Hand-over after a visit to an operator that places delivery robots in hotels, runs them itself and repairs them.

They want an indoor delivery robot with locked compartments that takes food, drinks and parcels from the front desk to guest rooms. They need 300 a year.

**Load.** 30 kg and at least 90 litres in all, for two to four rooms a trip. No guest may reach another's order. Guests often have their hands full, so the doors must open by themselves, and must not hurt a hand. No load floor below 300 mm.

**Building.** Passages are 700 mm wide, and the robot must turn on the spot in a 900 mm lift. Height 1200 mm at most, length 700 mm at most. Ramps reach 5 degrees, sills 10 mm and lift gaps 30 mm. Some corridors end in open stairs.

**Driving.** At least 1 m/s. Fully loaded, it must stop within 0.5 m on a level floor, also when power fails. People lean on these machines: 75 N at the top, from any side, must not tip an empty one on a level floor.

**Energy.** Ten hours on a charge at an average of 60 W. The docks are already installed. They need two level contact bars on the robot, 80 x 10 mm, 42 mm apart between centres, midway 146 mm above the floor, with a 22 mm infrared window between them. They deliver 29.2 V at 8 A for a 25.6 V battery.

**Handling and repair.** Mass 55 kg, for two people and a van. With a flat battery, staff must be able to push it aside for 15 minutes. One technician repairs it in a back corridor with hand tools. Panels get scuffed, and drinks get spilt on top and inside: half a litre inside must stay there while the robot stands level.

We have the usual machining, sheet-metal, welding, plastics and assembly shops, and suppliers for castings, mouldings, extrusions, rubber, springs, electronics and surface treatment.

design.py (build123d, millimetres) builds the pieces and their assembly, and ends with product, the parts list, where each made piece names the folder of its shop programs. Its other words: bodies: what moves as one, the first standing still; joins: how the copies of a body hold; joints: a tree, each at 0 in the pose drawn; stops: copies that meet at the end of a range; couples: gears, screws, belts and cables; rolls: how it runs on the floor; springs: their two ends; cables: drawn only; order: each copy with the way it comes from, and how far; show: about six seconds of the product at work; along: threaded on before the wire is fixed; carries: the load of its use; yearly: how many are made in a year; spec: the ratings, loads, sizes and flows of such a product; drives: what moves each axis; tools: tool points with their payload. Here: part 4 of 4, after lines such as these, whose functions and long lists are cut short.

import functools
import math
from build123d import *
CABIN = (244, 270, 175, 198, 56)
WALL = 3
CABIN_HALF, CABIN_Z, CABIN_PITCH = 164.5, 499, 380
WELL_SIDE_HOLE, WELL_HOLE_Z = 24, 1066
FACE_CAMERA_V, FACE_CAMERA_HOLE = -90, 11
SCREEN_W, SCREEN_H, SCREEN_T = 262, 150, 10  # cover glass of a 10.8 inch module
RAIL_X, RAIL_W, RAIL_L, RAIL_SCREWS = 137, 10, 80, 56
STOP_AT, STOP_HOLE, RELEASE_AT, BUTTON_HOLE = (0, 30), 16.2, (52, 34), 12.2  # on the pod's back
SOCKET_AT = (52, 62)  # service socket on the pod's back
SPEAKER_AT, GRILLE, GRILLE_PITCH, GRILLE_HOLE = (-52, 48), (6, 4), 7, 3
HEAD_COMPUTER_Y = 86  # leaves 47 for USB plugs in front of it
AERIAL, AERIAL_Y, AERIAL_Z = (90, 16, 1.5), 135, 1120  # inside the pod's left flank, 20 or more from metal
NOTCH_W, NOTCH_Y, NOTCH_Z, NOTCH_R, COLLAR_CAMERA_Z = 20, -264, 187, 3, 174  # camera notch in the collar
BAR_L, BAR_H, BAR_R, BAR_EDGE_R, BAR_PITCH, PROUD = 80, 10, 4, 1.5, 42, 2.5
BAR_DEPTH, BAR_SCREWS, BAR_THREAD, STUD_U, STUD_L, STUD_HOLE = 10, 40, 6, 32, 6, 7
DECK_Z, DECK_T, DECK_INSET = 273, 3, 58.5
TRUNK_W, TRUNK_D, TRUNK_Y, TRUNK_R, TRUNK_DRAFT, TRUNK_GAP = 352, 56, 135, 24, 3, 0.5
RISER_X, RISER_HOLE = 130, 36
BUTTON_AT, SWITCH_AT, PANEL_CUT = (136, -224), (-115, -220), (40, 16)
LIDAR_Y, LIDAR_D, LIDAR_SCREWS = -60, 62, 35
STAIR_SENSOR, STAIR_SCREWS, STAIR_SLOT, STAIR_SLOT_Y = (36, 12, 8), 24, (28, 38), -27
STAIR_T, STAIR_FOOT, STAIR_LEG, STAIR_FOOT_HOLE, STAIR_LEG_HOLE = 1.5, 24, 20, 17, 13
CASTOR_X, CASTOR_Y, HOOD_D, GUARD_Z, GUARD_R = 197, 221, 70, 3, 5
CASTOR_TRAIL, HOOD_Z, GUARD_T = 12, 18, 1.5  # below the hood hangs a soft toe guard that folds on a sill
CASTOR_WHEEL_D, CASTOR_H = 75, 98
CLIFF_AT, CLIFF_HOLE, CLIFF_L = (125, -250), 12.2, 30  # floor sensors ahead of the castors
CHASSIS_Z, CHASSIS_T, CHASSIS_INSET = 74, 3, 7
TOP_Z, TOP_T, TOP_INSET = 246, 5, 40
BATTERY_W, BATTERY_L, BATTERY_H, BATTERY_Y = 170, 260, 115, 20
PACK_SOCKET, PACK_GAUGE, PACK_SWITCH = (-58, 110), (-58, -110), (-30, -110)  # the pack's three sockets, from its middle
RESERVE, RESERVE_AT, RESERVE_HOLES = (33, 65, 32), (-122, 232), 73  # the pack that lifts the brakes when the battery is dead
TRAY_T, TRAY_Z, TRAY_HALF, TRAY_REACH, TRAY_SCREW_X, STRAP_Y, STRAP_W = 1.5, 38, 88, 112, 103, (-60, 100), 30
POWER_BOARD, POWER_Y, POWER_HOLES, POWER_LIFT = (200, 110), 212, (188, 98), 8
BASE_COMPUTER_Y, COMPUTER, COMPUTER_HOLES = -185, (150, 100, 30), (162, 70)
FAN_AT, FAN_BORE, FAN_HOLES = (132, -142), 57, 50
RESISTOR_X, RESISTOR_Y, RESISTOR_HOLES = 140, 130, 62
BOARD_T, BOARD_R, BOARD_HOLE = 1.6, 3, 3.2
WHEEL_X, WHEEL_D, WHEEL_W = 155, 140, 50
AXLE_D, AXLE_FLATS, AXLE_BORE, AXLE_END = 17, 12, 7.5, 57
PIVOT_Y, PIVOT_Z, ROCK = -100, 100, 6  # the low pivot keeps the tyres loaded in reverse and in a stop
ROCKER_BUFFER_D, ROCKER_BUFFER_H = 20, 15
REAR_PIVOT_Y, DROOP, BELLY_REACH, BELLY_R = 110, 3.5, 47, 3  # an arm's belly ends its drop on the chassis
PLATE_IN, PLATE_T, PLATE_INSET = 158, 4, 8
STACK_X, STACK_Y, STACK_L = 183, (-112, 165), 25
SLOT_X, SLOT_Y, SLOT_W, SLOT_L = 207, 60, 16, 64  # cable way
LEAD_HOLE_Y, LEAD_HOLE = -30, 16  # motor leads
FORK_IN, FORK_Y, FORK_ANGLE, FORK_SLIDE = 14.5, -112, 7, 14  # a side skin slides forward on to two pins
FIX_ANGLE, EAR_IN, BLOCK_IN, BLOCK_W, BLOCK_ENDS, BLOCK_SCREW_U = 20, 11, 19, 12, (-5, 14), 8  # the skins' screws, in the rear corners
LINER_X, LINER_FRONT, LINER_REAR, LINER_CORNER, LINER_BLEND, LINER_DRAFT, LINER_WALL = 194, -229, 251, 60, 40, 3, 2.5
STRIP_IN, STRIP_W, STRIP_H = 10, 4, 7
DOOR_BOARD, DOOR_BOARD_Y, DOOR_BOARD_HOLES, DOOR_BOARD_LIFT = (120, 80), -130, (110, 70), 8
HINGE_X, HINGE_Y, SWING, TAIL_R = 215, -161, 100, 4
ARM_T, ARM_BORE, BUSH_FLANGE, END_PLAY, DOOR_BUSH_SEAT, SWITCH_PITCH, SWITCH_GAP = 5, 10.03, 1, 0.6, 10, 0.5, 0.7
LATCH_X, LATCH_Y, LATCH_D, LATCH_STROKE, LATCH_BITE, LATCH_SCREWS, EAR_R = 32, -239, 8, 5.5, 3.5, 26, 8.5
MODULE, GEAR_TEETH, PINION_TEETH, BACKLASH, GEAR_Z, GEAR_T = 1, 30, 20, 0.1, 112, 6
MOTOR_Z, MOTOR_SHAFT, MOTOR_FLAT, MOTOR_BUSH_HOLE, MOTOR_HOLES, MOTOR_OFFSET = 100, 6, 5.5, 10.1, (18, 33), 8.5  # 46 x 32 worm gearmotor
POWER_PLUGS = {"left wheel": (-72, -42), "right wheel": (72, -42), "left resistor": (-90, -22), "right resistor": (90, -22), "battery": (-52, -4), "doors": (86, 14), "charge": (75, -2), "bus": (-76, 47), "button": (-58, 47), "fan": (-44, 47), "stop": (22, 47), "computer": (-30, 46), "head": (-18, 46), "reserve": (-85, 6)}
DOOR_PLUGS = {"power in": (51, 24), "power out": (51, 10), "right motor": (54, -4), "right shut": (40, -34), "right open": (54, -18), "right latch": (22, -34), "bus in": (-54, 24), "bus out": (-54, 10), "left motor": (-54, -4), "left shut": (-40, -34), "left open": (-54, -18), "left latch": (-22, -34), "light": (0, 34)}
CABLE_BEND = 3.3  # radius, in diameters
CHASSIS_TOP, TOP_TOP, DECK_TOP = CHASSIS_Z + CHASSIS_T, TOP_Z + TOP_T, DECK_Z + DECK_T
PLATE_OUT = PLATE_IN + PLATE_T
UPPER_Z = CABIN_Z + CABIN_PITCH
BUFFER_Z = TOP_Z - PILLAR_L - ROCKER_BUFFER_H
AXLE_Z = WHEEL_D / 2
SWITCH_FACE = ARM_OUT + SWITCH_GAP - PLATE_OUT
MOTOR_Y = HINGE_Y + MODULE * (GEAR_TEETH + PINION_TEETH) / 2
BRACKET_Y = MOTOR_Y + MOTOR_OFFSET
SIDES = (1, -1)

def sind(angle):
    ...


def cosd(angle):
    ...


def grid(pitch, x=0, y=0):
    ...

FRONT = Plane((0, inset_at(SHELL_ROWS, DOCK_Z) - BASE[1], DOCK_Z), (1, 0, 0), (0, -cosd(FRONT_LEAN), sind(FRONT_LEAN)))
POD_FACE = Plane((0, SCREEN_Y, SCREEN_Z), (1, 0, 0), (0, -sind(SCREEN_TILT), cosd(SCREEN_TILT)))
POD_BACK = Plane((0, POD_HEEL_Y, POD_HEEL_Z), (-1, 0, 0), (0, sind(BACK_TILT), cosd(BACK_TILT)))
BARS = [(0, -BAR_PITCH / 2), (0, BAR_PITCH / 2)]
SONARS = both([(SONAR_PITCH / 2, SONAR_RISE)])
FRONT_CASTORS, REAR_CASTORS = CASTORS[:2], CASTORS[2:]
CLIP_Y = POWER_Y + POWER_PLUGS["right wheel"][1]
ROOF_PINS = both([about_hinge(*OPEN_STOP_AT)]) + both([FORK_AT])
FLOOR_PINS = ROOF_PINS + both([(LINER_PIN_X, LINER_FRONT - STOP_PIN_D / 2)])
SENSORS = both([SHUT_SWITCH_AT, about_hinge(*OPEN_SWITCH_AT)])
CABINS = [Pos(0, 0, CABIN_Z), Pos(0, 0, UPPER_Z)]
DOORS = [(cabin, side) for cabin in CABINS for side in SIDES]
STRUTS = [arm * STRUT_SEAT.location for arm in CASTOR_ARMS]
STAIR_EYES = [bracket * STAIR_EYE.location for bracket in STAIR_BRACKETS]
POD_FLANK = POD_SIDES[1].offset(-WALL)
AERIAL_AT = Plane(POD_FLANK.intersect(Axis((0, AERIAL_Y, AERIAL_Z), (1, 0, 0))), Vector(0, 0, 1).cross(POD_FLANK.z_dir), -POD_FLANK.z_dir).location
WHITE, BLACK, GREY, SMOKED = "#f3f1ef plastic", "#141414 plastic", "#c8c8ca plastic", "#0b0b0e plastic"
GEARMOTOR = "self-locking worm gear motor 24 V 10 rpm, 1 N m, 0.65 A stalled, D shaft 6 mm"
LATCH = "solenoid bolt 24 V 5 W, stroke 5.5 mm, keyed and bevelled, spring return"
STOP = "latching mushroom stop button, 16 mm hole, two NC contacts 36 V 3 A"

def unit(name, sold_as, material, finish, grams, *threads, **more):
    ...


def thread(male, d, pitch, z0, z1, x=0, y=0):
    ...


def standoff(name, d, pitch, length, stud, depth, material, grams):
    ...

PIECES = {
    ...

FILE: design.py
    **unit("Lidar", "360 degree lidar 5 V 2 W, 25 m", "PC", SMOKED, 190, *(thread(False, 4, 0.7, 0, 7, *at) for at in grid((LIDAR_SCREWS, LIDAR_SCREWS)))),
    **unit("Ultrasonic sensor", "sealed ultrasonic sensor 40 kHz, 5 V, RS485", "ABS", WHITE, 16),
    **unit("Docking receiver", "infrared docking receiver 5 V, with red window", "PC", "#8e1216 plastic", 10),
    **unit("Ring terminal", "crimp ring terminal M3, 2.5 mm2", "copper", "tin", 1),
    **unit("Power button", "latching push button 12 mm, 36 V 2 A, sealed", "brass", "black anodised", 9, thread(True, 12, 0.75, 0, -13)),
    **unit("Release button", "momentary push button 12 mm, 36 V 2 A", "brass", "nickel", 9, thread(True, 12, 0.75, 0, -13)),
    **unit("Button nut", "panel nut M12 x 0.75", "brass", "nickel", 1, thread(False, 12, 0.75, 0, 2)),
    **unit("Service socket", "snap-in twin USB panel socket 5 V, sealed", "ABS", "#2a2a2c plastic", 14),
    **unit("Main switch", "snap-in rocker switch 36 V 6 A, sealed", "PA6", "#2a2a2c plastic", 12),
    **standoff("Power board standoff", 3, 0.5, POWER_LIFT, 6, 6, "brass", 1.7), **standoff("Door board standoff", 3, 0.5, DOOR_BOARD_LIFT, 0, DOOR_BOARD_LIFT, "brass", 1.3), **standoff("Bar stud", 3, 0.5, STUD_L, 5, 5, "brass", 1.3),
    **standoff("Deck standoff", 4, 0.7, DECK_Z - TOP_TOP, 8, 8, "brass", 7), **standoff("Trim standoff", 6, 1, STACK_L, 0, STACK_L, "zinc steel", 12),
    **unit("Column sleeve", "rubber hose 18 x 11, cut 25.5 long", "rubber", "black rubber", 4),
    **unit("Cable bush", "push-in nylon cable bush for a 16 mm hole", "PA6", BLACK, 0.5),
    **unit("Riser bush", "push-in nylon cable bush for a 36 mm hole", "PA6", BLACK, 1.2),
    **unit("Slot edging", "nylon edging strip for 4 mm plate, cut 146 long", "PA6", BLACK, 1.3),
    **unit("Cable saddle", "self-adhesive nylon cable saddle 64 x 18", "PA6", BLACK, 2.6), **unit("Cable clip", "nylon P-clip for a 7 mm cable, M4", "PA6", BLACK, 0.6),
    **unit("Stop pin", "slotted spring pin ISO 13337 5 x 8, light duty, 5.2 kN", "spring steel", "blackened steel", 0.4, flexible=True),
    **unit("Cover washer", "large washer ISO 7093 6.4 x 18 x 1.6", "steel", "zinc steel", 2.8),
    **unit("Liner pad", "self-adhesive foam pad 40 x 40 x 18", "EPDM foam", "black rubber", 4),
    **unit("Strap pad", "self-adhesive closed-cell foam pad 30 x 25 x 6", "EPDM foam", "black rubber", 0.6),
    **unit("Door buffer", "push-in rubber buffer 8 x 6", "rubber", "black rubber", 0.5),
    **unit("Clutch pin", "slotted spring pin ISO 8752 3 x 16, heavy duty, 6.32 kN", "spring steel", "blackened steel", 0.6, flexible=True),
    **unit("Arm pin", "slotted spring pin ISO 8752 3 x 20, heavy duty, 6.32 kN", "spring steel", "blackened steel", 0.7, flexible=True),
    **unit("Friction washer", "friction lining 26 x 14.2 x 1", "phenolic laminate", "#5a4630 plastic", 0.7),
    **unit("Disc spring", "disc spring DIN 2093 C 28 x 14.2 x 0.8", "spring steel", "blackened steel", 2.9, flexible=True),
    **unit("Door gearbox", GEARMOTOR, "zinc", "zinc steel", 95, *(thread(False, 3, 0.5, 0, -5, *at) for at in grid(MOTOR_HOLES, 0, MOTOR_OFFSET))),
    **unit("Door motor", GEARMOTOR, "steel", "zinc steel", 52), **unit("Door motor shaft", GEARMOTOR, "steel", "steel", 8.6),
    **unit("Latch solenoid", LATCH, "steel", "zinc steel", 26, *(thread(False, 3, 0.5, 0, 3, side * LATCH_SCREWS / 2) for side in SIDES)), **unit("Latch bolt", LATCH, "steel", "steel", 9),
    **unit("Door switch", "inductive proximity switch M5 x 0.5, 24 V, NPN, range 1.5 mm", "stainless steel", "stainless steel", 3, thread(True, 5, SWITCH_PITCH, SWITCH_FACE, 10)),
    **unit("Light strip", "side-emitting LED strip 24 V 7 W, 4 x 7 mm", "silicone", "#f4f4ff plastic", 60),
    **unit("Touchscreen", "touchscreen module 10.8 inch, 1920 x 1080, 12 V 6 W", "glass", SMOKED, 520),
    **unit("Face camera", "USB camera module 5 V", "ABS", SMOKED, 6), **unit("Collar camera", "time-of-flight depth camera 5 V 1.5 W, 0.15 to 3 m, USB, panel mount", "ABS", "#242426 plastic", 9),
    **unit("Loudspeaker", "boxed loudspeaker 4 ohm 5 W", "ABS", BLACK, 45), **unit("Aerial", "adhesive Wi-Fi and 4G aerial", "FR4", BLACK, 5),
    **unit("Stop button body", STOP, "PA6", "#e8c018 plastic", 12, thread(True, 16, 1, 0, -9.5)), **unit("Stop button head", STOP, "PA6", "#c81e1e plastic", 7),
    **unit("Stop button nut", "panel nut M16 x 1", "PA6", BLACK, 1, thread(False, 16, 1, 0, 4)),
}


# Bodies, joints and joins
def each(name, count, n=1):
    """The nth lot of count copies."""
    return [f"{name}-{count * (n - 1) + k + 1}" for k in range(count)]


def nth(n, *names):
    return [f"{name}-{n}" for name in names]


def top_of(name, n):
    """Of the two copies on a leaf or side skin, the upper one."""
    return f"{name}-{2 * n - n % 2}"


def foot_of(name, n):
    return f"{name}-{2 * n - 1 + n % 2}"


def floor_pins(c):
    return each("Stop pin", len(FLOOR_PINS), c)


def roof_pins(c):
    return each("Stop pin", len(ROOF_PINS), c + 3)


def floor_fittings(c):
    return each("Door bush", 2, c) + each("Door buffer", 2, c) + floor_pins(c)


def roof_fittings(c):
    return each("Door bush", 2, c + 2) + each("Door buffer", 2, c + 2) + roof_pins(c)


def join(how, host, *others):
    return [[other, host, how] for other in others]


def hinge(name, parent, at, axis, **more):
    return {"name": name, "type": "hinge", "on": parent, "moves": name, "at": list(at), "axis": list(axis), **more}


def slide(name, at, axis, low, high, **more):
    return {"name": name, "type": "slide", "on": "frame", "moves": name, "at": list(at), "axis": list(axis), "range": [low, high], **more}


UP, DOWN, LEFT, RIGHT, AHEAD, BEHIND = (0, 0, 1), (0, 0, -1), (-1, 0, 0), (1, 0, 0), (0, -1, 0), (0, 1, 0)
HAND_NAMES, CABIN_NAMES = ("right", "left"), ("lower", "upper")
DOOR_NAMES = [f"{cabin} {hand}" for cabin in CABIN_NAMES for hand in HAND_NAMES]
BODIES, JOINTS, JOINS, STOPS, COUPLES, DRIVES, ROLLING = {"frame": []}, [], [], [], [], [], []


def hub_fixed(n):
    return nth(n, "Hub motor axle", "Hub motor stator", "Hub motor driver", "Hub motor brake")


def hub_turning(n):
    return nth(n, "Hub motor drum", "Hub motor magnets", "Hub motor cover", "Hub motor lining", "Tyre") + each("Hub motor bearing", 2, n)


def castor_parts(name, n):
    return nth(n, *(f"{name} {part}" for part in ("stem", "hood", "guard", "wheels")))


REAR = "rear suspension"
BODIES[REAR] = ["Tie bar-1", *each("Pivot bush", 4, 2), *(copy for n in (1, 2) for copy in nth(n, "Castor arm", "Castor stem", "Lock strut", "Strut nut", "Tie screw"))]
# The robot's weight holds the castor arms at 0, against their buffers
JOINTS.append(hinge(REAR, "frame", (CASTOR_X, REAR_PIVOT_Y, PIVOT_Z), RIGHT, range=[-DROOP, 0], holds_by="load"))
STOPS += [{"joint": REAR, "at": at, "between": ["Castor arm-1", stop]} for at, stop in ((-DROOP, "Chassis plate-1"), (0, "Rocker buffer-3"))]
SPRINGS = [{"copy": f"Arm spring-{n}", "from": [REAR, [x, y, BUFFER_Z]], "to": ["frame", [x, y, BUFFER_Z + ROCKER_BUFFER_H]]} for n, (x, y) in enumerate(REAR_CASTORS, 1)]

for n, (hand, side) in enumerate(zip(HAND_NAMES, SIDES), 1):
    carrier, wheel = f"{hand} suspension", f"{hand} wheel"
    BODIES[carrier] = nth(n, "Wheel carrier", "Axle cap", "Front castor stem") + each("Axle screw", 2, n) + each("Pivot bush", 2, n) + hub_fixed(n)
    BODIES[wheel] = hub_turning(n)
    # The carrier rocks on sills, gaps and ramps: a level floor holds it at 0
    JOINTS += [hinge(carrier, "frame", (side * CASTOR_X, PIVOT_Y, PIVOT_Z), RIGHT, range=[-ROCK, ROCK], holds_by="load"), hinge(wheel, carrier, (side * WHEEL_X, 0, AXLE_Z), RIGHT)]
    STOPS += [{"joint": carrier, "at": at, "between": [f"Wheel carrier-{n}", f"Rocker buffer-{k}"]} for at, k in ((-ROCK, n), (ROCK, n + 4))]
    JOINS += join("press", f"Wheel carrier-{n}", *each("Pivot bush", 2, n)) + join("press", f"Castor arm-{n}", *each("Pivot bush", 2, n + 2))
    DRIVES.append({"joint": wheel, "by": nth(n, "Hub motor stator", "Hub motor magnets"), "rated": 6, "peak": 15, "speed": 164 * 6, "brake": True})
    ROLLING.append([wheel, f"Tyre-{n}"])
    for k, name, parent, y in ((n, "Front castor", carrier, -CASTOR_Y), (n + 2, "Castor", REAR, CASTOR_Y)):
        swivel, wheels, parts = f"castor {k}", f"castor wheels {k}", castor_parts(name, n)
        BODIES[swivel], BODIES[wheels] = parts[1:3], parts[3:]
        JOINTS += [hinge(swivel, parent, (side * CASTOR_X, y, CASTOR_H), UP), hinge(wheels, swivel, (side * CASTOR_X, y + CASTOR_TRAIL, CASTOR_WHEEL_D / 2), RIGHT)]
        ROLLING.append([wheels, parts[3]])

for n, (name, (cabin, side)) in enumerate(zip(DOOR_NAMES, DOORS), 1):
    door, pinion, latch, z = f"{name} door", f"{name} pinion", f"{name} latch", cabin.position.Z
    # The gear is not fast to the door: it slips between its linings if a hand forces the leaf
    BODIES[door] = nth(n, "Leaf", "Leaf stile", "Finger lip", "Door shaft", "Clutch hub", "Clutch pin", "Door gear", "Pressure washer", "Disc spring", "Clutch nut") + each("Leaf rib", 2, n) + each("Leaf shim", 2, n) + each("Door arm", 2, n) + each("Arm pin", 2, n) + each("Friction washer", 2, n) + each("Leaf screw", 6, n)
    BODIES[pinion], BODIES[latch] = nth(n, "Door motor shaft", "Door pinion", "Pinion screw"), [f"Latch bolt-{n}"]
    JOINTS += [
        slide(latch, (side * LATCH_X, LATCH_Y, z + PLATE_OUT), UP, 0, LATCH_STROKE),
        hinge(door, "frame", (side * HINGE_X, HINGE_Y, z), (0, 0, side), range=[0, SWING], after={latch: LATCH_STROKE}),
        hinge(pinion, "frame", (side * HINGE_X, MOTOR_Y, z + MOTOR_Z), (0, 0, side)),
    ]
    STOPS += [{"joint": door, "at": at, "between": [foot_of("Door arm", n), stop]} for at, stop in ((0, f"Door buffer-{n}"), (SWING, floor_pins((n + 1) // 2)[(n + 1) % 2]))]
    COUPLES.append({"follows": pinion, "drive": door, "ratio": -GEAR_TEETH / PINION_TEETH, "between": nth(n, "Door pinion", "Door gear")})
    # The motor has no brake: its worm locks itself
    DRIVES += [{"joint": door, "by": nth(n, "Door gearbox", "Door motor shaft"), "rated": 1.4, "peak": 2, "speed": 40, "brake": True}, {"joint": latch, "by": nth(n, "Latch solenoid", "Latch bolt"), "rated": 3, "peak": 5, "speed": 100}]
    JOINS += join("glue", f"Leaf-{n}", f"Finger lip-{n}", f"Leaf stile-{n}", *each("Leaf rib", 2, n)) + join("glue", f"Side skin-{n}", *each("Side rib", 2, n)) + join("glue", f"Liner half-{n}", f"Divider guide-{n}")
    JOINS += join("press", f"Door shaft-{n}", f"Clutch pin-{n}", *each("Arm pin", 2, n)) + join("glue", f"Clutch hub-{n}", f"Clutch nut-{n}")  # the nut is screwed down to the slip torque, and the glue is thread locker

for c, name in enumerate(CABIN_NAMES, 1):
    divider = f"{name} divider"
    BODIES[divider] = [f"Divider-{c}", *each("Divider wing", 2, c)]
    JOINS += join("glue", f"Divider-{c}", *each("Divider wing", 2, c))
    JOINTS.append(slide(divider, CABINS[c - 1].position, AHEAD, 0, LINER_REAR - LINER_FRONT, comes_out=True, after={f"{name} {hand} {part}": value for part, value in (("latch", LATCH_STROKE), ("door", SWING)) for hand in HAND_NAMES}))
    # Buffers, cable bushes and edging are pushed in and hold by lips that aren't drawn
    JOINS += join("press", f"Floor plate-{c}", *floor_fittings(c), *each("Slot edging", 2, c)) + join("press", f"Roof plate-{c}", *roof_fittings(c), *each("Cable bush", 2, c), *each("Slot edging", 2, c + 2))
    JOINS += join("glue", f"Rear skin-{c}", *each("Rear rib", 2, c), f"Liner pad-{c}") + join("glue", *each("Liner half", 2, c), f"Liner sill-{c}")
    for n, wall in ((2 * c - 1, "Right wall"), (2 * c, "Left wall")):
        # Here as in chassis and pod, clinch nuts hold by the sheet that flows into their grooves
        JOINS += join("press", f"{wall}-{c}", *each("Wall nut", 2, n), *each("Drive nut", 4, n)) + join("glue", f"{wall}-{c}", f"Cable saddle-{n}")

BODIES["fan"], BODIES["stop button"] = ["Fan rotor-1"], ["Stop button head-1"]
JOINTS += [hinge("fan", "frame", (*FAN_AT, CHASSIS_TOP), UP), slide("stop button", POD_BACK.from_local_coords(STOP_AT), -POD_BACK.z_dir, 0, 4)]
# Sensors sit in silicone; screen, cameras, loudspeaker, aerial, light strip, saddles and pads stick on with tape, and can be peeled off
JOINS += join("glue", "Front shell-1", "Shell rib-1", *each("Shell side rib", 2), "Contact carrier-1") + join("glue", "Rear shell-1", "Shell rib-2", *each("Shell side rib", 2, 2)) + join("glue", "Contact carrier-1", *each("Ultrasonic sensor", 2), "Docking receiver-1")
JOINS += join("press", "Chassis plate-1", *each("Chassis nut", 20)) + join("press", "Top plate-1", "Cable bush-5", *each("Riser bush", 2)) + join("snap", "Slot deck-1", "Main switch-1") + join("snap", "Pod-1", "Service socket-1") + join("glue", "Roof plate-1", "Light strip-1") + join("glue", "Collar-1", "Collar camera-1")
JOINS += [pair for n in (1, 2) for pair in join("glue", f"Battery strap-{n}", *each("Strap pad", 2, n))]
JOINS += join("glue", "Slot deck-1", "Cable trunk-1", "Deck seal-1", "Lidar seal-1", *each("Post seal", 4))
JOINS += join("glue", "Lid-1", "Well rim-1", *each("Drain elbow", 2)) + [pair for n in (1, 2) for pair in join("press", *nth(n, "Drain elbow", "Drain tube"))]
JOINS += join("glue", "Pod-1", *each("Screen rail", 2), "Touchscreen-1", "Face camera-1", "Loudspeaker-1", "Aerial-1") + [pair for n in (1, 2) for pair in join("press", f"Pod bracket-{n}", *each("Pod nut", 2, n))]


# Order of assembly
def put(names, way=UP, travel=60):
    return {"put": [names] if isinstance(names, str) else names, "from": list(way), "travel": travel}


def guide(names, *path):
    return {"put": names, "path": [list(move) for move in path]}


def group(name, first, *steps):
    return {"group": name, "steps": [{"put": [first]}, *steps]}


def pivot_steps(k, side):
    ends = lambda piece: [put(copy, (way * side, 0, 0)) for copy, way in zip(each(piece, 2, k), SIDES)]
    return [*ends("Pivot bush"), put(f"Pivot pin-{k}", (side, 0, 0), 80), *ends("Pivot post"), *ends("Pivot washer"), *ends("Pivot screw")]


def base_steps():
    nuts, buffers, strut = each("Chassis nut", 20), each("Rocker buffer", 6), Plane(STRUTS[0]).z_dir
    steps = [{"put": ["Chassis plate-1"]}, put(nuts[:8]), put(nuts[8:], DOWN), put(buffers[4:]), put(each("Cliff sensor", 2), DOWN), put(each("Sensor nut", 2))]
    for n, (hand, side) in enumerate(zip(HAND_NAMES, SIDES), 1):
        steps += [group(f"{hand} carrier", f"Wheel carrier-{n}", *pivot_steps(n, side), put(castor_parts("Front castor", n), DOWN)), put(f"@{hand} carrier", UP, 220), put(each("Foot screw", 2, n), DOWN)]
        steps += [put(hub_fixed(n) + hub_turning(n), DOWN, 160), put(f"Axle cap-{n}", DOWN), put(each("Axle screw", 2, n), DOWN)]
        steps += [group(f"{hand} strut", f"Lock strut-{n}", put(f"Strut nut-{n}", -strut))]
        steps += [group(f"{hand} castor arm", f"Castor arm-{n}", put(f"@{hand} strut", strut), *pivot_steps(n + 2, side), put(castor_parts("Castor", n), DOWN))]
        steps += [guide([f"@{hand} castor arm"], (0, 25, 0), (0, 0, 220)), put(each("Foot screw", 2, n + 2), DOWN)]
    steps += [group(f"strap {n}", f"Battery strap-{n}", put(each("Strap pad", 2, n), DOWN)) for n in (1, 2)]
    steps += [put("Battery tray-1"), put("Battery-1", UP, 150), put(["@strap 1", "@strap 2"], UP, 120), put(each("Tray screw", 4))]
    steps += [put(each("Power board standoff", 6)), put("Power board-1"), put(each("Power board screw", 6)), put("Motion computer-1"), put(each("Computer screw", 4))]
    steps += [put(["Fan frame-1", "Fan rotor-1"]), put(each("Fan screw", 4)), put(each("Braking resistor", 2)), put(each("Resistor screw", 4))]
    steps += [put("Reserve pack-1"), put(each("Reserve screw", 2)), put("Tie bar-1"), put(each("Tie screw", 2)), put(each("Arm spring", 2))]
    above = [put(each("Post", 4)), put(each("Post screw", 4), DOWN), put(each("Deck standoff", 4)), put(["Cable bush-5", *each("Riser bush", 2)])]
    below = [put(each("Cable clip", 2), DOWN), put(each("Clip screw", 2), DOWN), put("Drip eave-1", DOWN), put(each("Eave screw", 2), DOWN), put(each("Pillar", 4), DOWN), put(each("Pillar screw", 4, 3)), put(buffers[:4], DOWN)]
    steps += [group("top plate", "Top plate-1", *above, *below), put("@top plate"), put(each("Pillar screw", 8))]
    seals = [put("Deck seal-1"), put(["Lidar seal-1", *each("Post seal", 4)], DOWN)]
    steps += [group("deck", "Slot deck-1", put("Cable trunk-1"), *seals, put("Power button-1"), put("Button nut-1", DOWN), put("Main switch-1")), put("@deck", UP, 100), put(each("Deck screw", 4))]
    # The lidar goes in from the front and up through the deck, and is changed the same way
    steps += [group("lidar", "Lidar-1", put(each("Lidar spacer", 4), DOWN), put("Lidar plate-1", DOWN), put(each("Lidar screw", 4), DOWN)), guide(["@lidar"], (0, 0, -60), (0, -300, 0)), put(each("Lidar plate screw", 2), DOWN, 20)]
    out = FRONT.z_dir
    steps += [group(f"bar {n}", f"Charging bar-{n}", put(f"Bar stud-{n}", -out)) for n in (1, 2)]
    steps += [group("contacts", "Contact carrier-1", put(["@bar 1", "@bar 2"], out), put(each("Bar screw", 4), -out), put(each("Ring terminal", 2), -out), put(each("Terminal screw", 2), -out), put(each("Ultrasonic sensor", 2) + ["Docking receiver-1"], -out))]
    steps += [group("front shell", "Front shell-1", put(["Shell rib-1", *each("Shell side rib", 2)], BEHIND, 320), put("@contacts", -out)), put("@front shell", AHEAD, 340)]
    return steps + [group("rear shell", "Rear shell-1", put(["Shell rib-2", *each("Shell side rib", 2, 2)], AHEAD, 320)), put("@rear shell", BEHIND, 340), put(each("Washer", 8), DOWN), put(each("Shell screw", 8), DOWN)]


def door_steps(n, side):
    name, out, washers = DOOR_NAMES[n - 1], (side, 0, 0), each("Friction washer", 2, n)
    clutch = group(f"{name} clutch", f"Clutch hub-{n}", *(put(piece) for piece in (washers[0], f"Door gear-{n}", washers[1], f"Pressure washer-{n}", f"Disc spring-{n}", f"Clutch nut-{n}")))
    shaft = group(f"{name} shaft", f"Door shaft-{n}", put(f"@{name} clutch", UP, 90), put(f"Clutch pin-{n}", out), put(top_of("Door arm", n)), put(foot_of("Door arm", n), DOWN), put(each("Arm pin", 2, n), BEHIND, 40))
    leaf = group(f"{name} leaf", f"Leaf-{n}", put(each("Leaf rib", 2, n), (-side, 1, 0), 120), put(f"Leaf stile-{n}", (-side, 1, 0), 120), put(f"Finger lip-{n}", (-side, 1, 0)))
    screws = each("Leaf screw", 6, n)
    door = {"group": f"{name} door", "steps": [{"put": [f"@{name} shaft"]}, put(f"@{name} leaf", (side, -1, 0), 120), put(each("Leaf shim", 2, n), (-side, 1, 0), 25), guide(screws[:3], (0, 0, -side * 30), (-side * 200, 200, 0)), guide(screws[3:], (0, 0, side * 30), (-side * 200, 200, 0))]}
    drive = {"group": f"{name} drive", "steps": [{"put": nth(n, "Door gearbox", "Door motor", "Door motor shaft")}, put(f"Motor bracket-{n}"), put(each("Motor screw", 4, n)), put(f"Door pinion-{n}"), put(f"Pinion screw-{n}", BEHIND, 30)]}
    # The drive's hook holds the door upright until the roof is on
    return [clutch, shaft, leaf, door, guide([f"@{name} door"], (0, 0, 5), (side * 300, 0, 0)), drive, guide([f"@{name} drive"], (0, 0, -36), (side * 120, 0, 0)), put(each("Drive screw", 2, n), out, 50)]


def cabin_steps(c):
    name, doors = CABIN_NAMES[c - 1], (2 * c - 1, 2 * c)
    walls = [group(f"{DOOR_NAMES[n - 1]} wall", f"{wall}-{c}", put(each("Wall nut", 2, n), DOWN, 20), put(each("Drive nut", 4, n), (-side, 0, 0), 20), put(f"Cable saddle-{n}", (side, 0, 0))) for n, wall, side in zip(doors, ("Right wall", "Left wall"), SIDES)]
    floor = [put(floor_fittings(c)), put(each("Slot edging", 2, c), DOWN), *(put([foot_of(piece, n) for n in doors]) for piece in ("Skin block", "Block screw"))]
    fit_walls = [put([f"@{DOOR_NAMES[n - 1]} wall" for n in doors])]
    if c == 1:
        beams = [Plane(eye).z_dir for eye in STAIR_EYES]
        eyes = [group(f"eye {n}", f"Sensor bracket-{n}", put(f"Stair sensor-{n}", beam), put(each("Sensor screw", 2, n), -beam)) for n, beam in enumerate(beams, 1)]
        floor += [put([f"@eye {n}" for n in range(1, len(beams) + 1)], DOWN), put(each("Sensor screw", 8, 2), DOWN)]
        steps = [*walls, *eyes, group("lower floor", "Floor plate-1", *floor, *fit_walls, put(each("Trim standoff", 4), DOWN), put(each("Wall screw", 4)), put("Trim-1", DOWN), put(each("Cover washer", 4), DOWN), put(each("Trim screw", 4), DOWN)), put("@lower floor"), put(each("Cabinet screw", 4))]
    else:
        steps = [put("Waist trim-1"), put(each("Column sleeve", 4)), *walls, group("upper floor", "Floor plate-2", *floor), put("@upper floor"), *fit_walls, put(each("Wall screw", 4, 2))]
    for n, side in zip(doors, SIDES):
        steps += door_steps(n, side)
    below = [put(roof_fittings(c), DOWN), *(put([top_of(piece, n) for n in doors], DOWN) for piece in ("Skin block", "Block screw"))]
    above = [put(each("Cable bush", 2, c) + each("Slot edging", 2, c + 2)), *(put(nth(n, "Latch solenoid", "Latch bolt")) for n in doors), put(each("Door switch", 4, c)), put(each("Switch nut", 4, c))]
    board = group(f"{name} board", f"Door board-{c}", put(each("Door board standoff", 4, c), DOWN), put(each("Door board screw", 4, c)))
    # The board is screwed on and its latches and switches are plugged in on the bench
    return steps + [board, group(f"{name} roof", f"Roof plate-{c}", *below, *above, put(f"@{name} board"), put(each("Roof screw", 8, c), DOWN)), put(f"@{name} roof")]


def closing_steps(c):
    """Liner, back wall and skins go into the finished stack, and come out of it again after eight screws."""
    name, doors, steps = CABIN_NAMES[c - 1], (2 * c - 1, 2 * c), []
    steps += [group(f"{name} {part}", f"Liner half-{n}", put(f"Divider guide-{n}", (0, 0, side))) for n, side, part in zip(doors, SIDES, ("tub", "hood"))]
    steps += [group(f"{name} divider", f"Divider-{c}", *(put(wing, way) for wing, way in zip(each("Divider wing", 2, c), (RIGHT, LEFT))))]
    steps += [{"group": f"{name} liner", "steps": [{"put": [f"@{name} tub"]}, put(f"Liner sill-{c}"), put(f"@{name} hood"), put(f"@{name} divider", AHEAD, 520)]}, put(f"@{name} liner", BEHIND, 580)]
    steps += [put(f"Back wall-{c}", BEHIND, 140), *(put(each("Back wall screw", 2, n), (side, 0, 0), 50) for n, side in zip(doors, SIDES))]
    steps += [group(f"{name} rear skin", f"Rear skin-{c}", put([*each("Rear rib", 2, c), f"Liner pad-{c}"], AHEAD)), put(f"@{name} rear skin", BEHIND, 100)]
    for n, side in zip(doors, SIDES):
        skin, out = f"{DOOR_NAMES[n - 1]} skin", (side * sind(FIX_ANGLE), cosd(FIX_ANGLE), 0)
        steps += [group(skin, f"Side skin-{n}", put(each("Side rib", 2, n), (-side, -1, 0), 100))]
        steps += [guide([f"@{skin}"], (side * FORK_SLIDE * sind(FORK_ANGLE), FORK_SLIDE * cosd(FORK_ANGLE), 0), (side * 150, 0, 0)), put(each("Skin washer", 2, n), out), put(each("Skin screw", 2, n), out)]
    return steps


def head_steps():
    face, back = POD_FACE.z_dir, POD_BACK.z_dir
    steps = [group("collar", "Collar-1", put("Collar camera-1", (0, 1, 1), 40)), put("@collar"), put(each("Cover washer", 4, 2)), put(each("Collar screw", 4)), group("lid", "Lid-1", put("Well rim-1"), put(each("Drain elbow", 2), DOWN)), put("@lid", UP, 120), put(each("Drain tube", 2), BEHIND, 80), put("Interface computer-1", UP, 80)]
    steps += [group(f"{hand} pod bracket", f"Pod bracket-{n}", put(each("Pod nut", 2, n), -back, 20)) for n, hand in enumerate(HAND_NAMES, 1)]
    steps += [put([f"@{hand} pod bracket" for hand in HAND_NAMES]), put(each("Washer", 4, 3), UP, 160), put(each("Lid screw", 8), UP, 160)]
    screen = [put(each("Screen rail", 2) + ["Face camera-1"], -face, 130), put("Touchscreen-1", -face, 130), put("Screen bracket-1", -face, 130), put(each("Screen screw", 4), -face, 130)]
    buttons = [put("Loudspeaker-1", DOWN, 120), put(["Stop button body-1", "Stop button head-1"], back), guide(["Stop button nut-1"], -back * 30, (0, 0, -100)), put("Release button-1", back), guide(["Button nut-2"], -back * 20, (0, 0, -100))]
    buttons += [put("Service socket-1", back), guide(["Aerial-1"], -POD_FLANK.z_dir * 10, (0, 0, -100))]
    return steps + [group("pod", "Pod-1", *screen, *buttons), put("@pod", UP, 120), put(each("Pod screw", 4), back, 30)]


# The cables are laid and plugged in as each level is built, and the doors stand open while screws go in from inside a cabin
ORDER = base_steps() + cabin_steps(1) + [put(each("Waist column", 4)), put("Light strip-1"), put("Light band-1")] + cabin_steps(2) + head_steps() + closing_steps(1) + closing_steps(2)


# Cables
def cable(d, *corners, finish="black rubber", start="frame"):
    """A run through the given corners, each of them rounded. Its first bend moves with the body that it starts on."""
    points = [Vector(corner) for corner in corners]
    ways = [(b - a).normalized() for a, b in zip(points, points[1:])]
    through = [(points[0], ways[0])]
    for point, a, b in zip(points[1:], ways, ways[1:]):
        reach = CABLE_BEND * d * math.tan(math.radians(a.get_angle(b)) / 2)
        through += [(point - a * reach, a), (point + b * reach, b)]
    through.append((points[-1], ways[-1]))
    return {"d": d, "finish": finish, "through": [[start if k < 3 else "frame", list(point), list(way)] for k, (point, way) in enumerate(through)]}


def power_plug(name, z):
    """Up from a plug of the power board, to the height z."""
    x, y = POWER_PLUGS[name]
    return [(x, POWER_Y + y, CHASSIS_TOP + POWER_LIFT + BOARD_T), (x, POWER_Y + y, z)]


def door_plug(name, cabin_z, reach):
    """Level into a side-entry plug of a door board."""
    x, y = DOOR_PLUGS[name]
    plug = Vector(x, DOOR_BOARD_Y + y, cabin_z + PLATE_OUT + DOOR_BOARD_LIFT + BOARD_T + 3)
    way = Vector(0, math.copysign(1, y)) if abs(y) > 30 else Vector(math.copysign(1, x), 0)
    return [plug + way * reach, plug]


def riser(side, dx, dy, z, slot_y, top):
    """From the base at height z through the trunk and under the lower floor, then up the cabins' side to top."""
    x, y, under = side * (RISER_X + dx), TRUNK_Y + dy, CABIN_Z - PLATE_OUT - 13
    return [(x, y, z), (x, y, under), (side * SLOT_X, slot_y, under), (side * SLOT_X, slot_y, top)]


def computer_port(side, y, z=CHASSIS_TOP + 15):
    return [(side * (COMPUTER[0] / 2 + 24), BASE_COMPUTER_Y + y, z), (side * COMPUTER[0] / 2, BASE_COMPUTER_Y + y, z)]


def base_cables():
    front, z = BASE_COMPUTER_Y - COMPUTER[1] / 2, CHASSIS_TOP + 15
    socket, gauge, switch = ((x, BATTERY_Y + y) for x, y in (PACK_SOCKET, PACK_GAUGE, PACK_SWITCH))
    pack = TRAY_Z + TRAY_T + BATTERY_H + 8
    runs = [cable(7, *power_plug("battery", 195), (*socket, 195), (*socket, pack), finish="red rubber")]
    runs.append(cable(3, (*gauge, pack), (*gauge, 174), (-99, BASE_COMPUTER_Y + 40, 170), *computer_port(-1, 40)))
    runs.append(cable(3, (*switch, pack), (*switch, 174), (SWITCH_AT[0] + 12, SWITCH_AT[1] + 3, 174), (SWITCH_AT[0] + 12, SWITCH_AT[1] + 3, DECK_TOP - 16)))
    runs.append(cable(3.5, *power_plug("reserve", 125), (*RESERVE_AT, 125), (*RESERVE_AT, CHASSIS_TOP + RESERVE[2])))
    for hand, side in zip(HAND_NAMES, SIDES):
        x = side * (WHEEL_X + AXLE_END + 24)
        runs.append(cable(7, (side * (WHEEL_X + AXLE_END), 0, AXLE_Z), (x, 0, AXLE_Z), (x, 0, 150), (x, CLIP_Y, 225), (side * 190, CLIP_Y, TOP_Z - 4.5), *power_plug(f"{hand} wheel", TOP_Z - 4.5)[::-1], start=f"{hand} suspension"))
        runs.append(cable(3.5, *power_plug(f"{hand} resistor", 120), (side * RESISTOR_X, 185, 120), (side * RESISTOR_X, 185, z - 4), (side * RESISTOR_X, RESISTOR_Y + 25, z - 4)))
        cliff = (side * CLIFF_AT[0], CLIFF_AT[1])
        runs.append(cable(2.5, (*cliff, CHASSIS_Z + CLIFF_L), (*cliff, 118), (side * 99, BASE_COMPUTER_Y - 38, 118), *computer_port(side, -38)))
    for (_, v), finish, x in zip(BARS, ("black rubber", "red rubber"), (100, 105)):
        lug = FRONT.from_local_coords((STUD_U + 17, v, PROUD - BAR_DEPTH - STUD_L - 2.2))
        runs.append(cable(3.5, lug, (x, lug.Y, lug.Z), (x, -150, 170), (x, 190, 170), *power_plug("charge", 170)[::-1], finish=finish))
    for (u, v), x in zip([*SONARS, (0, 0)], (30, -30, 0)):
        tail = FRONT.from_local_coords((u, v, PROUD - 26))
        runs.append(cable(2.5, tail, tail - FRONT.z_dir * 12, (x, front - 16, z), (x, front, z)))
    runs.append(cable(4, *power_plug("computer", 180), (99, 150, 180), (99, BASE_COMPUTER_Y + 10, 180), *computer_port(1, 10)))
    runs.append(cable(4, *power_plug("bus", 180), (-99, 150, 180), (-99, BASE_COMPUTER_Y + 24, 180), *computer_port(-1, 24)))
    runs.append(cable(2.5, *power_plug("fan", 190), (94, 150, 190), (FAN_AT[0], FAN_AT[1] + 48, 190), (FAN_AT[0], FAN_AT[1] + 48, z), (FAN_AT[0], FAN_AT[1] + 30, z)))
    runs.append(cable(3, *power_plug("button", 215), (110, 100, 215), (*BUTTON_AT, 215), (*BUTTON_AT, DECK_TOP - 18)))
    runs.append(cable(4, (0, LIDAR_Y, TOP_TOP), (0, LIDAR_Y, 200), (99, BASE_COMPUTER_Y - 10, 200), *computer_port(1, -10)))
    return runs


def cabin_cables(z):
    runs, level = [], z + PLATE_OUT + DOOR_BOARD_LIFT + BOARD_T + 3
    for k, (hand, side) in enumerate(zip(HAND_NAMES, SIDES)):
        tags = z + MOTOR_Z - 12.5
        runs.append(cable(3, (side * HINGE_X, BRACKET_Y + 56, tags), (side * SLOT_X, LEAD_HOLE_Y, tags), (side * SLOT_X, LEAD_HOLE_Y, level), *door_plug(f"{hand} motor", z, 50)))
        for name, (x, y) in zip(("shut", "open"), SENSORS[2 * k:]):
            runs.append(cable(2, (x, y, z + PLATE_OUT + 13), (x, y, z + PLATE_OUT + 21), *door_plug(f"{hand} {name}", z, 25)))
        runs.append(cable(2.5, (side * LATCH_X, LATCH_Y + 7, level), (side * LATCH_X, LATCH_Y + 22, level), (side * 6, LATCH_Y + 36, level), *door_plug(f"{hand} latch", z, 22)))
    return runs


def trunk_cables():
    level = PLATE_OUT + DOOR_BOARD_LIFT + BOARD_T + 3
    lower, upper, port = CABIN_Z + level, UPPER_Z + level, COMPUTER[0] / 2
    runs = [cable(4.5, *power_plug("doors", 205), *riser(1, 6, -8, 205, 38, lower), *door_plug("power in", CABIN_Z, 40))]
    runs.append(cable(3.5, *computer_port(-1, 8)[::-1], (-99, BASE_COMPUTER_Y + 8, 205), *riser(-1, 6, -6, 205, 38, lower), *door_plug("bus in", CABIN_Z, 40)))
    for d, name, side in ((4.5, "power", 1), (3.5, "bus", -1)):
        runs.append(cable(d, *door_plug(f"{name} out", CABIN_Z, 50)[::-1], (side * SLOT_X, 50, lower), (side * SLOT_X, 50, upper), *door_plug(f"{name} in", UPPER_Z, 90)))
    runs.append(cable(4, *power_plug("head", 215), *riser(1, 0, 0, 215, 66, WELL_HOLE_Z - 3), (port, SLOT_Y - 2, WELL_HOLE_Z - 3)))
    runs.append(cable(4.5, *computer_port(-1, -8)[::-1], (-99, BASE_COMPUTER_Y - 8, 215), *riser(-1, -4, 4, 215, 66, WELL_HOLE_Z), (-port, SLOT_Y - 2, WELL_HOLE_Z), finish="blue rubber"))
    stop = [POD_BACK.from_local_coords((*STOP_AT, depth)) for depth in (-46, -28)]
    eye = [(0, NOTCH_Y + 12, WELL_HOLE_Z), (0, NOTCH_Y - 0.5, UPPER_Z + NOTCH_Z - 3)]
    runs.append(cable(3, *computer_port(-1, -24)[::-1], (-99, BASE_COMPUTER_Y - 24, 225), *riser(-1, 5, 8, 225, 78, WELL_HOLE_Z + 8), (-150, -200, WELL_HOLE_Z + 8), (-20, -225, WELL_HOLE_Z), *eye))
    runs.append(cable(4, *power_plug("stop", 225), *riser(1, -6, 8, 225, 78, WELL_HOLE_Z + 4), (95, SLOT_Y - 2, WELL_HOLE_Z + 4), (70, 90, 1100), *stop, finish="yellow rubber"))
    for k, place in enumerate(STAIR_EYES):  # the front pair, then the rear pair, which is turned round
        hand, (end, dx, dy, x) = SIDES[k % 2], ((1, -8, -6, 66), (-1, -14, 2, 58))[k // 2]
        side = end * hand
        tail, rear, z = (place * Pos(-hand * STAIR_SENSOR[0] / 2, 0, STAIR_T + STAIR_SENSOR[2] / 2)).position, BASE_COMPUTER_Y + COMPUTER[1] / 2, CHASSIS_TOP + 15
        down = riser(side, dx, dy, 234, 0, 0)[1::-1]
        runs.append(cable(2.5, tail, (side * 90, tail.Y, tail.Z), *down, (side * x, rear + 13, 234), (side * x, rear + 13, z), (side * x, rear, z)))
    return runs + [cable(2.5, *door_plug("light", CABIN_Z, 25)[::-1], (10, 200, lower), (10, CABIN[1] - STRIP_IN - STRIP_W, CABIN_Z + PLATE_OUT + STRIP_H / 2))]


def head_cables():
    front, rear, z = HEAD_COMPUTER_Y - COMPUTER[1] / 2, HEAD_COMPUTER_Y + COMPUTER[1] / 2, WELL_HOLE_Z - 2
    screen = [POD_FACE.from_local_coords((RAIL_X / 2 - 20, 0, -WALL - SCREEN_T - depth)) for depth in (0, 25)]
    runs = [cable(5, *screen, (20, rear + 24, 1095), (20, rear + 24, z - 4), (20, rear, z - 4))]
    camera = [POD_FACE.from_local_coords((0, FACE_CAMERA_V, -WALL - 6 - depth)) for depth in (0, 15)]
    runs.append(cable(2.5, *camera, (0, -1, z), (0, front, z)))
    for at, depth, x in ((SPEAKER_AT, WALL + 22, 50), (SOCKET_AT, 12, -30)):
        runs.append(cable(2.5, *(POD_BACK.from_local_coords((*at, -depth - more)) for more in (0, 12)), (x, rear + 18, z), (x, rear, z)))
    runs.append(cable(2.5, *(POD_BACK.from_local_coords((*at, -depth)) for at, depth in ((RELEASE_AT, 18), (RELEASE_AT, 44), ((5, STOP_AT[1]), 44), ((5, STOP_AT[1]), 28))), finish="yellow rubber"))
    aerial = [(AERIAL_AT * Pos(0, 0, AERIAL[2] + lift)).position for lift in (0, 30)]
    return runs + [cable(1.5, *aerial, (-100, HEAD_COMPUTER_Y + 20, z), (-COMPUTER[0] / 2, HEAD_COMPUTER_Y + 20, z))]


# Rails, all from the power board:
#   battery 25.6 V, 35 A fuse: the pack's XT60 lead. The main switch in the slot opens the pack's own protection switch, which leaves every rail dead but the reserve's.
#     The pack's gauge reports charge, current and temperature to the motion computer by RS485.
#     The dock gives 29.2 V, 8 A through the two bars, a 10 A fuse and a diode. A resistor drains the diode's leakage, so the bars are dead when the dock is away; the board senses them.
#   wheels 25.6 V, each through a 15 A fuse and a 30 A relay, precharged through 22 ohm: each hub motor (5.5 A rated, 14 A peak; driver, encoder and brake inside)
#     has one 7 mm cable with 1.5 mm2 supply cores, CAN, enable, brake and its braking resistor.
#   brakes 25.6 V, 0.2 A each, 1 A fuse and a relay of their own. Springs apply them whenever it is open, and a 24 V clamp lets their coils drop at once.
#     The release button on the pod lifts them while it is held. With the battery flat, tripped or switched off, or a fuse blown, it draws on the reserve pack:
#     21.6 V by a two-core cable and a 1 A fuse, trickle-charged from the brakes' feed, good for 45 minutes of pushing. It feeds nothing else.
#   door motors 25.6 V, 5 A fuse and a relay. Door logic, latches and light 25.6 V, 2 A fuse: they stay on in a stop, so the screen can still unlock a leaf.
#   Stop button: one contact feeds the coils of the wheel and door motor relays, the other the brake relay and the drivers' enable inputs.
#     The board's controller reads both contacts and every switched rail, finds a welded contact, and holds the relays open until the stop is reset on the screen.
#   12 V, 5 A step-down, switched by the power button: motion computer, interface computer, fan, relay coils, the board's controller.
#   5 V from the motion computer: lidar, depth camera in the collar, four stair sensors, two cliff sensors, two ultrasonic sensors, docking receiver.
#     A stair sensor that loses the floor stops the robot from full speed; the cliff sensors guard its front as it creeps. Nothing yet guards the rear corners as it turns.
#     Ethernet runs to the interface computer, RS485 to the power board and the door boards.
#   5 and 12 V from the interface computer: touchscreen, face camera, loudspeaker, service socket, aerial.
#   On each board, two sockets are alike only where their leads may be swapped without harm.
#   Each door board: two H-bridges of 3.6 A for the worm motors (0.65 A stalled, limited to 0.42 A), three low-side switches for two latches (0.2 A) and the light strip (0.3 A), four switch inputs.
#     Both cabins have the same board; the upper one's light plug is spare.
CABLES = base_cables() + cabin_cables(CABIN_Z) + cabin_cables(UPPER_Z) + trunk_cables() + head_cables()


def doors_to(part, value, names):
    return {f"{name} {part}": value for name in names}


product = {
    "name": "Hotel delivery robot",
    "yearly": 300,
    "pieces": PIECES,
    "bodies": BODIES,
    "joins": JOINS,
    "joints": JOINTS,
    "stops": STOPS,
    "couples": COUPLES,
    "springs": SPRINGS,
    "drives": DRIVES,
    "rolls": {"along": list(AHEAD), "wheels": ROLLING},
    "tools": [{"on": f"Liner half-{n}", "at": [0, 0, z - PLATE_IN + LINER_WALL], "payload_kg": 15} for n, z in ((1, CABIN_Z), (3, UPPER_Z))],
    "carries": [{"on": [f"Liner half-{n}"], "newtons": 150} for n in (1, 3)],
    "cables": CABLES,
    "order": ORDER,
    "show": [
        {"move": {"roll": 450}, "seconds": 1.2},
        {"light": True, "move": doors_to("latch", LATCH_STROKE, DOOR_NAMES), "seconds": 0.1},
        {"move": doors_to("door", SWING, DOOR_NAMES), "seconds": 2.5},
        {"move": doors_to("door", 0, DOOR_NAMES), "seconds": 2.5},
        {"move": doors_to("latch", 0, DOOR_NAMES), "seconds": 0.1},
        {"move": {"roll": 0}, "seconds": 1.2},
    ],
    "spec": {"size": [None, None, 1200], "grams": 55000, "volts": 25.6, "watts": 60, "run_hours": 10},
}
